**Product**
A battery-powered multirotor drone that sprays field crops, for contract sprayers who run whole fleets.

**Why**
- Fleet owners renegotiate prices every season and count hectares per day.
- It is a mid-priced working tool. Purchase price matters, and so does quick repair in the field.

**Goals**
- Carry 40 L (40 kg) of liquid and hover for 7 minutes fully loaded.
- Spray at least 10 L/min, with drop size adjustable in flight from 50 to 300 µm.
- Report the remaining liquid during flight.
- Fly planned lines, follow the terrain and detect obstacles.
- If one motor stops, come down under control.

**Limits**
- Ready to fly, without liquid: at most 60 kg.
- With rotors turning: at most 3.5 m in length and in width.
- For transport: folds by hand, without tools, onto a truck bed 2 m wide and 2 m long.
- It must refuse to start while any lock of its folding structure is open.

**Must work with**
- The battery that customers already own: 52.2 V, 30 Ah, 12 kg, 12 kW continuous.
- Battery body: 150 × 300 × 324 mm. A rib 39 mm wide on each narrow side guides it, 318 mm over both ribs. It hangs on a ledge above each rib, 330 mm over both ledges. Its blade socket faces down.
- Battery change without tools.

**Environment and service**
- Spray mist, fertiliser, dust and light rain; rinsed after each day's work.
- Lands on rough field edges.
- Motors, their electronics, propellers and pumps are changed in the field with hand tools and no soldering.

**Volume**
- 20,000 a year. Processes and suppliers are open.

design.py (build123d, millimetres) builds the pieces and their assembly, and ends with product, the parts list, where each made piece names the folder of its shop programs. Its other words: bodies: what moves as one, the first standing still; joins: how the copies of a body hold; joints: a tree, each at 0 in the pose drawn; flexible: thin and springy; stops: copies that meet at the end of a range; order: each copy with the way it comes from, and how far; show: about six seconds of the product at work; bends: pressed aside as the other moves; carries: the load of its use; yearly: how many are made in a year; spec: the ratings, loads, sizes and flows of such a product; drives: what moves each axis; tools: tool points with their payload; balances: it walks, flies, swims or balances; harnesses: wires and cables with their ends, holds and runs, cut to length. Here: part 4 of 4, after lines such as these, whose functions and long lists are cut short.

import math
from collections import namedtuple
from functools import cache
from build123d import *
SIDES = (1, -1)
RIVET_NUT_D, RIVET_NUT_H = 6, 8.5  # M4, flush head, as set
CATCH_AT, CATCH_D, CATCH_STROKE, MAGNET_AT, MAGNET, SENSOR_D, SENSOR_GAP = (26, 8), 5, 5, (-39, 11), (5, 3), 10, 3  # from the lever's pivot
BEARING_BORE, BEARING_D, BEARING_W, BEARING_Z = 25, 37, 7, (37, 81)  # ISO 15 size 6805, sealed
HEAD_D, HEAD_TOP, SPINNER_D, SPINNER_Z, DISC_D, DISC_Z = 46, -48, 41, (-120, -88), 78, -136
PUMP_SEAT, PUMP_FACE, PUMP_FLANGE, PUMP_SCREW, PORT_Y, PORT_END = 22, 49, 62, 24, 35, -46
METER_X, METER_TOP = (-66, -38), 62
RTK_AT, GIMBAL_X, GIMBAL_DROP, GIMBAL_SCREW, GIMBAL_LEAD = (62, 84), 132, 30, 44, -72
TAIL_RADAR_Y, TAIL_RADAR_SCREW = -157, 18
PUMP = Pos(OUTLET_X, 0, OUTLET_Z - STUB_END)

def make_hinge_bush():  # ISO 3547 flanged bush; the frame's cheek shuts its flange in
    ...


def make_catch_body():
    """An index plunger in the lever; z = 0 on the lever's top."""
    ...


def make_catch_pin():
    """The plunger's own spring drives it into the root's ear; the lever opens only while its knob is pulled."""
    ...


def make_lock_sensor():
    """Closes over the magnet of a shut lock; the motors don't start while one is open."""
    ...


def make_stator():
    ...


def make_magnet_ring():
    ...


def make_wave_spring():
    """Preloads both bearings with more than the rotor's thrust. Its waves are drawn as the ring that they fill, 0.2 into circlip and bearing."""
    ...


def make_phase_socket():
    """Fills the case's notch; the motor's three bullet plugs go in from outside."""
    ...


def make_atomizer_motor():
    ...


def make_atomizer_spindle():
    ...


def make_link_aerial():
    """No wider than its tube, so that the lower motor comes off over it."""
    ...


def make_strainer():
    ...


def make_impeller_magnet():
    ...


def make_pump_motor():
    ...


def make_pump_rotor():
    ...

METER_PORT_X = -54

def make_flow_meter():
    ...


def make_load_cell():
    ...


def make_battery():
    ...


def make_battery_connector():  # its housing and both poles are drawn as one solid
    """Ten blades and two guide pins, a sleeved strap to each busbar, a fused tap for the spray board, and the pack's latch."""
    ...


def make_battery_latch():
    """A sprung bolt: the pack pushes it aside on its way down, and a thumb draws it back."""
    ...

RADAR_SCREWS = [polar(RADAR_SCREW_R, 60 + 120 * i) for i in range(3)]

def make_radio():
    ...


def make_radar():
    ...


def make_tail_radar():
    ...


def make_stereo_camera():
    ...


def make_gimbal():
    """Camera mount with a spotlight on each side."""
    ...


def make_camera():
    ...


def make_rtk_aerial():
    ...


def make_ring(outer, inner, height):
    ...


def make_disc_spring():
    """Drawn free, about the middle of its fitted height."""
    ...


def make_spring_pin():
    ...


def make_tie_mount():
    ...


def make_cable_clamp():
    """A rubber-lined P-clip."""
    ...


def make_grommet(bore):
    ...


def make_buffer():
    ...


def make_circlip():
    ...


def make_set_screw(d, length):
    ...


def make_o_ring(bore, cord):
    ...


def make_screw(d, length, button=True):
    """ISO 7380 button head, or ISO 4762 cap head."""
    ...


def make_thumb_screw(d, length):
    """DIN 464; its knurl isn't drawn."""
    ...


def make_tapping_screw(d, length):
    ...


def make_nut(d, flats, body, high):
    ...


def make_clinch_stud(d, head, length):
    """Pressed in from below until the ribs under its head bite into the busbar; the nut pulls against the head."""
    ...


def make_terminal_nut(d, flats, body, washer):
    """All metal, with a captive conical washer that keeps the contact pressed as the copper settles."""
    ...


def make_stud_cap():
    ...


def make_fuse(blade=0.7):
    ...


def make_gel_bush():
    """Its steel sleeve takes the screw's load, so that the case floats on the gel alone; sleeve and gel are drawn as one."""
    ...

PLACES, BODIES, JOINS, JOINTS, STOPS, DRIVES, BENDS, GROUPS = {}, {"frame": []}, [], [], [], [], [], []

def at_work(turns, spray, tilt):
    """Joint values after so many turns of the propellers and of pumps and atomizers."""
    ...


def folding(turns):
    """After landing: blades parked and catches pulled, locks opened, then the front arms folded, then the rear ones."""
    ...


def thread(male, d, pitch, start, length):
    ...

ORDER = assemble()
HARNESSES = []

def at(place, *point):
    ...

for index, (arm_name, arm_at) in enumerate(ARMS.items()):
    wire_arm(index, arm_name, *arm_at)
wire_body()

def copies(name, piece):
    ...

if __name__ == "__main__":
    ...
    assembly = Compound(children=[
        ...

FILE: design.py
        *copies("Stator", make_stator()),  # Stator
        *copies("Magnet ring", make_magnet_ring()),  # Magnet ring
        *copies("Phase socket", make_phase_socket()),  # Phase socket
        *copies("Bearing outer ring", make_ring(BEARING_D, 29, BEARING_W)),  # Bearing outer ring
        *copies("Bearing inner ring", make_ring(28.8, BEARING_BORE, BEARING_W)),  # Bearing inner ring
        *copies("Circlip", make_circlip()),  # Circlip
        *copies("Wave spring", make_wave_spring()),  # Wave spring
        *copies("Hinge bush", make_hinge_bush()),  # Hinge bush
        *copies("Catch body", make_catch_body()),  # Catch body
        *copies("Catch pin", make_catch_pin()),  # Catch pin
        *copies("Lock magnet", make_ring(MAGNET[0], 0, -MAGNET[1])),  # Lock magnet
        *copies("Lock sensor", make_lock_sensor()),  # Lock sensor
        *copies("Atomizer motor", make_atomizer_motor()),  # Atomizer motor
        *copies("Atomizer spindle", make_atomizer_spindle()),  # Atomizer spindle
        *copies("Tie mount", make_tie_mount()),  # Tie mount
        *copies("Link aerial", make_link_aerial()),  # Link aerial
        *copies("Strainer", make_strainer()),  # Strainer
        *copies("Impeller magnet", make_impeller_magnet()),  # Impeller magnet
        *copies("Pump motor", make_pump_motor()),  # Pump motor
        *copies("Pump rotor", make_pump_rotor()),  # Pump rotor
        *copies("Pump O-ring", make_o_ring(52, 1.5)),  # Pump O-ring
        *copies("Inlet O-ring", make_o_ring(31, 3)),  # Inlet O-ring
        *copies("Outlet O-ring", make_o_ring(11, 1.5)),  # Outlet O-ring
        *copies("Grommet", make_grommet(9)),  # Grommet
        *copies("Power grommet", make_grommet(6.2)),  # Power grommet
        *copies("Cable clamp", make_cable_clamp()),  # Cable clamp
        *copies("Tank buffer", make_buffer()),  # Tank buffer
        *copies("Rivet nut M4", make_ring(RIVET_NUT_D, 4, -RIVET_NUT_H)),  # Rivet nut M4
        *copies("Flow meter", make_flow_meter()),  # Flow meter
        *copies("Load cell", make_load_cell()),  # Load cell
        *copies("Battery", make_battery()),  # Battery
        *copies("Battery connector", make_battery_connector()),  # Battery connector
        *copies("Battery latch", make_battery_latch()),  # Battery latch
        *copies("Fuse", make_fuse()),  # Fuse
        *copies("Radio", make_radio()),  # Radio
        *copies("Gel bush", make_gel_bush()),  # Gel bush
        *copies("Radar", make_radar()),  # Radar
        *copies("Tail radar", make_tail_radar()),  # Tail radar
        *copies("Stereo camera", make_stereo_camera()),  # Stereo camera
        *copies("Gimbal", make_gimbal()),  # Gimbal
        *copies("Camera", make_camera()),  # Camera
        *copies("RTK aerial", make_rtk_aerial()),  # RTK aerial
        *copies("Screw M3x6", make_screw(3, 6)),  # Screw M3x6
        *copies("Screw M3x10", make_screw(3, 10)),  # Screw M3x10
        *copies("Screw M3x16", make_screw(3, 16)),  # Screw M3x16
        *copies("Screw M3x20", make_screw(3, 20)),  # Screw M3x20
        *copies("Screw M4x10", make_screw(4, 10)),  # Screw M4x10
        *copies("Screw M4x12", make_screw(4, 12)),  # Screw M4x12
        *copies("Screw M4x16", make_screw(4, 16)),  # Screw M4x16
        *copies("Screw M4x25", make_screw(4, 25)),  # Screw M4x25
        *copies("Screw M4x30", make_screw(4, 30)),  # Screw M4x30
        *copies("Screw M4x35", make_screw(4, 35)),  # Screw M4x35
        *copies("Screw M4x45", make_screw(4, 45)),  # Screw M4x45
        *copies("Screw M5x10", make_screw(5, 10)),  # Screw M5x10
        *copies("Screw M5x14", make_screw(5, 14)),  # Screw M5x14
        *copies("Screw M6x10", make_screw(6, 10)),  # Screw M6x10
        *copies("Screw M6x25", make_screw(6, 25)),  # Screw M6x25
        *copies("Screw M8x35", make_screw(8, 35)),  # Screw M8x35
        *copies("Cap screw M5x16", make_screw(5, 16, button=False)),  # Cap screw M5x16
        *copies("Cap screw M5x30", make_screw(5, 30, button=False)),  # Cap screw M5x30
        *copies("Cap screw M8x90", make_screw(8, 90, button=False)),  # Cap screw M8x90
        *copies("Tapping screw 2.9x9.5", make_tapping_screw(2.9, 9.5)),  # Tapping screw 2.9x9.5
        *copies("Tapping screw 3.5x13", make_tapping_screw(3.5, 13)),  # Tapping screw 3.5x13
        *copies("Tapping screw 3.5x19", make_tapping_screw(3.5, 19)),  # Tapping screw 3.5x19
        *copies("Clinch stud M5", make_clinch_stud(5, 7.8, 15)),  # Clinch stud M5
        *copies("Clinch stud M8", make_clinch_stud(8, 12.5, 18)),  # Clinch stud M8
        *copies("Terminal nut M5", make_terminal_nut(5, 8, 4, 11)),  # Terminal nut M5
        *copies("Terminal nut M8", make_terminal_nut(8, 13, 6.5, 18)),  # Terminal nut M8
        *copies("Stud cap", make_stud_cap()),  # Stud cap
        *copies("Set screw M4x20", make_set_screw(4, 20)),  # Set screw M4x20
        *copies("Thumb screw", make_thumb_screw(4, 12)),  # Thumb screw
        *copies("Lock nut M3", make_nut(3, 5.5, 2.4, 4)),  # Lock nut M3
        *copies("Lock nut M4", make_nut(4, 7, 3.2, 5)),  # Lock nut M4
        *copies("Lock nut M6", make_nut(6, 10, 5.2, 7)),  # Lock nut M6
        *copies("Lock nut M8", make_nut(8, 13, 6.8, 9.2)),  # Lock nut M8
        *copies("Thin nut M12", make_nut(12, 18, 6, 6)),  # Thin nut M12
        *copies("Disc spring", make_disc_spring()),  # Disc spring
        *copies("Spring pin", make_spring_pin()),  # Spring pin
    ])

product = {
    "name": "Coaxial crop-spraying drone, 40 L",
    "yearly": 20000,
    "pieces": {
        "Front frame": {"folder": "front_frame", "material": "aluminium A380", "finish": "#2b2c2f paint"},
        "Rear frame": {"folder": "rear_frame", "material": "aluminium A380", "finish": "#2b2c2f paint"},
        "Left beam": {"folder": "left_beam", "material": "aluminium 6061-T6", "finish": "#2b2c2f paint"},
        "Right beam": {"folder": "right_beam", "material": "aluminium 6061-T6", "finish": "#2b2c2f paint"},
        "Leg socket": {"folder": "leg_socket", "material": "aluminium A380", "finish": "black paint"},
        "Left skid": {"folder": "left_skid", "material": "aluminium 6061-T6", "finish": "black paint"},
        "Right skid": {"folder": "right_skid", "material": "aluminium 6061-T6", "finish": "black paint"},
        "Crossbar": {"folder": "crossbar", "material": "aluminium 6061-T6", "finish": "black paint"},
        "Tee half": {"folder": "tee_half", "material": "PA6-GF30", "finish": "black plastic"},
        "Tee mate": {"folder": "tee_mate", "material": "PA6-GF30", "finish": "black plastic"},
        "Front arm clip": {"folder": "front_arm_clip", "material": "TPU", "finish": "black plastic"},
        "Rear arm clip": {"folder": "rear_arm_clip", "material": "TPU", "finish": "black plastic"},
        "Arm root": {"folder": "arm_root", "material": "aluminium A380", "finish": "#2b2c2f paint"},
        "Hinge sleeve": {"folder": "hinge_sleeve", "material": "stainless steel 420", "finish": "stainless steel"},
        "Lock lever": {"folder": "lock_lever", "material": "aluminium 7075-T6", "finish": "dark grey paint"},
        "Lock eccentric": {"folder": "lock_eccentric", "material": "stainless steel 304", "finish": "stainless steel"},
        "Front arm tube": {"folder": "front_arm_tube", "material": "aluminium 6061-T6", "finish": "black paint"},
        "Right rear arm tube": {"folder": "right_rear_arm_tube", "material": "aluminium 6061-T6", "finish": "black paint"},
        "Left rear arm tube": {"folder": "left_rear_arm_tube", "material": "aluminium 6061-T6", "finish": "black paint"},
        "Cable seal": {"folder": "cable_seal", "material": "rubber EPDM", "finish": "black rubber"},
        "Motor base": {"folder": "motor_base", "material": "aluminium A380", "finish": "black paint"},
        "Motor guard": {"folder": "motor_guard", "material": "PP", "finish": "#2b2c2f plastic"},
        "Stator carrier": {"folder": "stator_carrier", "material": "aluminium A380", "finish": "aluminium"},
        "Rotor bell": {"folder": "rotor_bell", "material": "aluminium A380", "finish": "black paint"},
        "Motor shaft": {"folder": "motor_shaft", "material": "stainless steel 303", "finish": "stainless steel"},
        "Bearing spacer": {"folder": "bearing_spacer", "material": "aluminium 6061-T6", "finish": "aluminium"},
        "Cooling cover": {"folder": "cooling_cover", "material": "PA6-GF30", "finish": "black plastic"},
        "Blade clamp": {"folder": "blade_clamp", "material": "aluminium 6061-T6", "finish": "black paint"},
        "Hub cap": {"folder": "hub_cap", "material": "PP", "finish": "black plastic"},
        "Blade washer": {"folder": "blade_washer", "material": "acetal (POM)", "finish": "#cfc8b0 plastic"},
        "Blade sleeve": {"folder": "blade_sleeve", "material": "stainless steel 304", "finish": "stainless steel"},
        "Blade CCW": {"folder": "blade_ccw", "material": "PBT-GF30", "finish": "#2b2c2f plastic"},
        "Blade CW": {"folder": "blade_cw", "material": "PBT-GF30", "finish": "#2b2c2f plastic"},
        "Controller case": {"folder": "controller_case", "material": "aluminium A380", "finish": "#2b2c2f paint"},
        "Red lamp lid": {"folder": "controller_lid", "material": "PC", "finish": "#d8321e plastic"},
        "Green lamp lid": {"folder": "controller_lid", "material": "PC", "finish": "#2fbf5a plastic"},
        "Thermal pad": {"folder": "thermal_pad", "material": "silicone", "finish": "#8fa7c0 plastic"},
        "Controller board": {"folder": "controller_board", "material": "FR4", "finish": "green plastic"},
        "Signal board": {"folder": "signal_board", "material": "FR4", "finish": "green plastic"},
        "Spray board": {"folder": "spray_board", "material": "FR4", "finish": "green plastic"},
        "Flight board": {"folder": "flight_board", "material": "FR4", "finish": "green plastic"},
        "Nozzle tube": {"folder": "nozzle_tube", "material": "aluminium 6061-T6", "finish": "black paint"},
        "Aerial tube": {"folder": "aerial_tube", "material": "aluminium 6061-T6", "finish": "black paint"},
        "Stalk shell": {"folder": "stalk_shell", "material": "PA6-GF30", "finish": "black plastic"},
        "Stalk mate": {"folder": "stalk_mate", "material": "PA6-GF30", "finish": "black plastic"},
        "Atomizer disc": {"folder": "atomizer_disc", "material": "acetal (POM)", "finish": "#2b2c2f plastic"},
        "Upper disc": {"folder": "upper_disc", "material": "acetal (POM)", "finish": "#2b2c2f plastic"},
        "Tank": {"folder": "tank", "material": "HDPE", "finish": "#e2dfd2 plastic"},
        "Tank outlet": {"folder": "tank_outlet", "material": "HDPE", "finish": "#e2dfd2 plastic"},
        "Tank keeper": {"folder": "tank_keeper", "material": "aluminium 5052-H32", "finish": "black paint"},
        "Funnel": {"folder": "funnel", "material": "PP", "finish": "#dcdccf plastic"},
        "Funnel gasket": {"folder": "funnel_gasket", "material": "foam", "finish": "black rubber"},
        "Funnel lid": {"folder": "funnel_lid", "material": "PP", "finish": "#3a3230 plastic"},
        "Pump body": {"folder": "pump_body", "material": "PP-GF30", "finish": "black plastic"},
        "Pump cup": {"folder": "pump_cup", "material": "PP-GF30", "finish": "black plastic"},
        "Impeller": {"folder": "impeller", "material": "PPS-GF40", "finish": "#6b5a44 plastic"},
        "Pump spindle": {"folder": "pump_spindle", "material": "stainless steel 316", "finish": "stainless steel"},
        "Battery guide": {"folder": "battery_guide", "material": "PA6-GF30", "finish": "black plastic"},
        "Busbar": {"folder": "busbar", "material": "copper", "finish": "copper"},
        "Terminal boot": {"folder": "terminal_boot", "material": "silicone", "finish": "black rubber"},
        "Nose hood": {"folder": "nose_hood", "material": "ASA", "finish": "#8d9094 plastic"},
        "Nose tray": {"folder": "nose_tray", "material": "PC-ABS V0", "finish": "#4a4c50 plastic"},
        "Tail hood": {"folder": "tail_hood", "material": "ASA", "finish": "#4a4c50 plastic"},
        "Tail tray": {"folder": "tail_tray", "material": "PC-ABS V0", "finish": "#4a4c50 plastic"},
        "Avionics case": {"folder": "avionics_case", "material": "aluminium A380", "finish": "aluminium"},
        "Avionics lid": {"folder": "avionics_lid", "material": "aluminium A380", "finish": "aluminium"},
        "Stator": {"bought": "frameless outrunner motor 100 x 33, 48 rpm/V, 52 V 4000 W", "finish": "copper", "material": "electrical steel M270-35A", "grams": 760},
        "Magnet ring": {"bought": "frameless outrunner motor 100 x 33, 48 rpm/V, 52 V 4000 W", "finish": "#2b2c2f paint", "material": "mild steel S235", "grams": 390},
        "Phase socket": {"bought": "three-pole 4 mm bullet socket 100 V 60 A, right-angle, for boards", "finish": "black plastic", "material": "PA6", "grams": 9},
        "Bearing outer ring": {"bought": "BEARING 6805"},
        "Bearing inner ring": {"bought": "BEARING 6805"},
        "Circlip": {"bought": "circlip DIN 471 25 x 1.2", "finish": "stainless steel", "material": "stainless spring steel 301", "grams": 2, "flexible": True},
        "Wave spring": {"bought": "nested wave spring 28.7 x 25.3, 2.4 free, 280 N at 1.5", "finish": "stainless steel", "material": "stainless spring steel 301", "grams": 1, "flexible": True},
        "Hinge bush": {"bought": "flanged bronze-backed PTFE plain bearing ISO 3547, 12 x 14 x 17", "finish": "brass", "material": "phosphor bronze", "grams": 7},
        "Catch body": {"bought": "spring index plunger M8, pin 5, stroke 5", "finish": "stainless steel", "material": "stainless steel 303", "grams": 5, "threads": [thread(True, 8, 1.25, (0, 0, 0), -6)]},
        "Catch pin": {"bought": "spring index plunger M8, pin 5, stroke 5", "finish": "black plastic", "material": "stainless steel 303", "grams": 6},
        "Lock magnet": {"bought": "epoxy-coated neodymium disc magnet 5 x 3", "finish": "black paint", "material": "ferrite", "grams": 0.5},
        "Lock sensor": {"bought": "potted reed switch 100 V 10 W with M4 insert and leads", "finish": "black plastic", "material": "PA6", "grams": 4, "threads": [thread(False, 4, 0.7, (0, 0, 0), -7)]},
        "Atomizer motor": {"bought": "sealed brushless atomizer motor 52 V 100 W with driver, feed pipe and anti-drip valve", "finish": "black paint", "material": "aluminium 6061-T6", "grams": 120},
        "Atomizer spindle": {"bought": "sealed brushless atomizer motor 52 V 100 W with driver, feed pipe and anti-drip valve", "finish": "stainless steel", "material": "stainless steel 316", "grams": 6, "threads": [thread(False, 3, 0.5, (0, 0, DISC_Z + 2), 9)]},
        "Tie mount": {"bought": "adhesive cable tie mount 19 x 12", "finish": "black plastic", "material": "PA6", "grams": 1},
        "Link aerial": {"bought": "dipole aerial 2.4 and 5.8 GHz", "finish": "black plastic", "material": "ASA", "grams": 30},
        "Strainer": {"bought": "tank filling strainer 100 mm", "finish": "#d9d9d0 plastic", "material": "PP", "grams": 30},
        "Impeller magnet": {"bought": "encapsulated four-pole ring magnet 25 x 11 x 16", "finish": "black plastic", "material": "ferrite", "grams": 30},
        "Pump motor": {"bought": "brushless pump motor 52 V 100 W with driver and outer magnet coupling", "finish": "black paint", "material": "aluminium 6061-T6", "grams": 240},
        "Pump rotor": {"bought": "brushless pump motor 52 V 100 W with driver and outer magnet coupling", "finish": "stainless steel", "material": "stainless steel 430", "grams": 90},
        "Pump O-ring": {"bought": "ORING 52x1.5", "material": "rubber FKM"},
        "Inlet O-ring": {"bought": "ORING 31x3", "material": "rubber FKM"},
        "Outlet O-ring": {"bought": "ORING 11x1.5", "material": "rubber FKM"},
        "Grommet": {"bought": "push-in rubber grommet for a 12 mm hole, bore 9", "finish": "black rubber", "material": "rubber EPDM", "grams": 0.6},
        "Power grommet": {"bought": "push-in rubber grommet for a 12 mm hole, bore 6.2", "finish": "black rubber", "material": "rubber EPDM", "grams": 0.9},
        "Cable clamp": {"bought": "rubber-lined P-clip 11 mm", "finish": "black rubber", "material": "stainless steel 304", "grams": 4},
        "Tank buffer": {"bought": "rubber-metal buffer 25 x 30 with M6 x 12 steel stud", "finish": "black rubber", "material": "rubber NR", "grams": 26, "threads": [thread(True, 6, 1, (0, 0, 0), -12)]},
        "Rivet nut M4": {"bought": "knurled blind rivet nut M4, flush head", "finish": "stainless steel", "material": "stainless steel 304", "grams": 1.2, "threads": [thread(False, 4, 0.7, (0, 0, -RIVET_NUT_H), 6)]},
        "Flow meter": {"bought": "two-channel electromagnetic flow meter 12 V 1 W with empty sensor and self-sealing 8 mm push-in outlets", "finish": "black plastic", "material": "PP-GF30", "grams": 170},
        "Load cell": {"bought": "beam load cell 100 kg with overload stop, 1000 ohm bridge", "finish": "aluminium", "material": "aluminium 7075-T6", "grams": 30},
        "Battery": {"bought": "lithium flight battery 14S 52.22 V 30 Ah with protection board, thermistor, fuse and power switch", "finish": "#3b4446 plastic", "material": "PC-ABS V0", "grams": 12000},
        "Battery connector": {"bought": "blade connector 60 V 350 A with sleeved bus straps, fuse holder and spring latch", "finish": "black plastic", "material": "copper", "grams": 350},
        "Battery latch": {"bought": "blade connector 60 V 350 A with sleeved bus straps, fuse holder and spring latch", "finish": "aluminium", "material": "aluminium A380", "grams": 12},
        "Fuse": {"bought": "blade fuse 15 A 80 V", "finish": "blue plastic", "material": "PA6", "grams": 1.5},
        "Radio": {"bought": "sealed radio link with two-channel video encoder and dual RTK receiver 12 V 5 W", "finish": "aluminium", "material": "aluminium 6061-T6", "grams": 85},
        "Gel bush": {"bought": "silicone gel damping bush with steel sleeve, 15 Hz under 60 g", "finish": "#8fa7c0 plastic", "material": "silicone", "grams": 0.8},
        "Radar": {"bought": "phased-array radar 12 V 12 W", "finish": "#77797d plastic", "material": "ASA", "grams": 520, "threads": [thread(False, 4, 0.7, p, 10) for p in RADAR_SCREWS]},
        "Tail radar": {"bought": "rear and downward radar with compass 12 V 4 W", "finish": "#2b2c2f plastic", "material": "ASA", "grams": 170, "threads": [thread(False, 4, 0.7, (k * TAIL_RADAR_SCREW, 0, 0), 12) for k in SIDES]},
        "Stereo camera": {"bought": "stereo camera 12 V 4 W", "finish": "black plastic", "material": "aluminium 6061-T6", "grams": 120},
        "Gimbal": {"bought": "tilting gimbal camera 12 V 10 W with servo motor and two spotlights", "finish": "#2b2c2f plastic", "material": "aluminium 6061-T6", "grams": 190, "threads": [thread(False, 4, 0.7, (0, k * GIMBAL_SCREW, 0), -10) for k in SIDES]},
        "Camera": {"bought": "tilting gimbal camera 12 V 10 W with servo motor and two spotlights", "finish": "black plastic", "material": "aluminium 6061-T6", "grams": 50},
        "RTK aerial": {"bought": "helical GNSS aerial with M12 stud", "finish": "#8d9094 plastic", "material": "ASA", "grams": 40, "threads": [thread(True, 12, 1.75, (0, 0, 0), -11)]},
        "Screw M3x6": {"bought": "ISO7380 M3x6", "finish": "stainless steel"},
        "Screw M3x10": {"bought": "ISO7380 M3x10", "finish": "stainless steel"},
        "Screw M3x16": {"bought": "ISO7380 M3x16", "finish": "stainless steel"},
        "Screw M3x20": {"bought": "ISO7380 M3x20", "finish": "stainless steel"},
        "Screw M4x10": {"bought": "ISO7380 M4x10", "finish": "stainless steel"},
        "Screw M4x12": {"bought": "ISO7380 M4x12", "finish": "stainless steel"},
        "Screw M4x16": {"bought": "ISO7380 M4x16", "finish": "stainless steel"},
        "Screw M4x25": {"bought": "ISO7380 M4x25", "finish": "stainless steel"},
        "Screw M4x30": {"bought": "ISO7380 M4x30", "finish": "stainless steel"},
        "Screw M4x35": {"bought": "ISO7380 M4x35", "finish": "stainless steel"},
        "Screw M4x45": {"bought": "ISO7380 M4x45", "finish": "stainless steel"},
        "Screw M5x10": {"bought": "ISO7380 M5x10", "finish": "stainless steel"},
        "Screw M5x14": {"bought": "ISO7380 M5x14", "finish": "stainless steel"},
        "Screw M6x10": {"bought": "ISO7380 M6x10", "finish": "stainless steel"},
        "Screw M6x25": {"bought": "ISO7380 M6x25", "finish": "stainless steel"},
        "Screw M8x35": {"bought": "ISO7380 M8x35", "finish": "stainless steel"},
        "Cap screw M5x16": {"bought": "ISO4762 M5x16", "finish": "stainless steel"},
        "Cap screw M5x30": {"bought": "ISO4762 M5x30", "finish": "stainless steel"},
        "Cap screw M8x90": {"bought": "ISO4762 M8x90", "finish": "stainless steel"},
        "Tapping screw 2.9x9.5": {"bought": "TAPPING 2.9x9.5", "finish": "stainless steel"},
        "Tapping screw 3.5x13": {"bought": "TAPPING 3.5x13", "finish": "stainless steel"},
        "Tapping screw 3.5x19": {"bought": "TAPPING 3.5x19", "finish": "stainless steel"},
        "Clinch stud M5": {"bought": "headed self-clinching busbar stud M5 x 15", "finish": "brass", "material": "phosphor bronze", "grams": 2.6, "threads": [thread(True, 5, 0.8, (0, 0, 3.2), 11.8)]},
        "Clinch stud M8": {"bought": "headed self-clinching busbar stud M8 x 18", "finish": "brass", "material": "phosphor bronze", "grams": 8.5, "threads": [thread(True, 8, 1.25, (0, 0, 3.2), 14.8)]},
        "Terminal nut M5": {"bought": "hexagon nut M5 with captive conical spring washer", "finish": "stainless steel", "material": "stainless steel 304", "grams": 2, "threads": [thread(False, 5, 0.8, (0, 0, 0), 5.4)]},
        "Terminal nut M8": {"bought": "hexagon nut M8 with captive conical spring washer", "finish": "stainless steel", "material": "stainless steel 304", "grams": 7, "threads": [thread(False, 8, 1.25, (0, 0, 0), 7.9)]},
        "Stud cap": {"bought": "silicone cap for an M8 stud terminal", "finish": "black rubber", "material": "silicone", "grams": 2.5},
        "Set screw M4x20": {"bought": "ISO4026 M4x20", "finish": "stainless steel"},
        "Thumb screw": {"bought": "knurled thumb screw DIN 464, M4 x 12, with nylon locking patch", "finish": "stainless steel", "material": "stainless steel 303", "grams": 8, "threads": [thread(True, 4, 0.7, (0, 0, 0), -12)]},
        "Lock nut M3": {"bought": "ISO10511 M3", "finish": "stainless steel"},
        "Lock nut M4": {"bought": "ISO10511 M4", "finish": "stainless steel"},
        "Lock nut M6": {"bought": "ISO7040 M6", "finish": "stainless steel"},
        "Lock nut M8": {"bought": "ISO7040 M8", "finish": "stainless steel"},
        "Thin nut M12": {"bought": "ISO4035 M12", "finish": "stainless steel"},
        "Disc spring": {"bought": "disc spring DIN 2093 C 22.5, 22.5 x 11.2 x 0.6", "finish": "stainless steel", "material": "stainless spring steel 301", "grams": 1.4, "flexible": True},
        "Spring pin": {"bought": "slotted spring pin ISO 8752, 8 x 10", "finish": "stainless steel", "material": "stainless spring steel 301", "grams": 2.3},
    },
    "bodies": BODIES, "joins": JOINS, "joints": JOINTS, "stops": STOPS, "bends": BENDS, "drives": DRIVES, "order": ORDER, "harnesses": HARNESSES,
    "balances": True,
    "tools": [{"on": "Tank-1", "at": [0, 130, 520], "payload_kg": 40}],
    "carries": [{"on": ["Tank-1"], "newtons": 400}],
    "show": [{"move": at_work(1, 0, 0), "seconds": 1}, {"light": True, "move": at_work(5, 4, 90), "seconds": 3, "steady": True},
             *({"move": move, "seconds": 0.8} for move in folding(6))],
    "spec": {"grams": 50450, "volts": 52.2, "watts": 12000, "run_hours": 0.117,
             "flows": [{"of": "water", "bar": 1, "in": at(PUMP, 0, 0, 50), "out": at(PUMP, METER_PORT_X, side * PORT_Y, METER_TOP + 7), "bore": 6} for side in SIDES]},
}
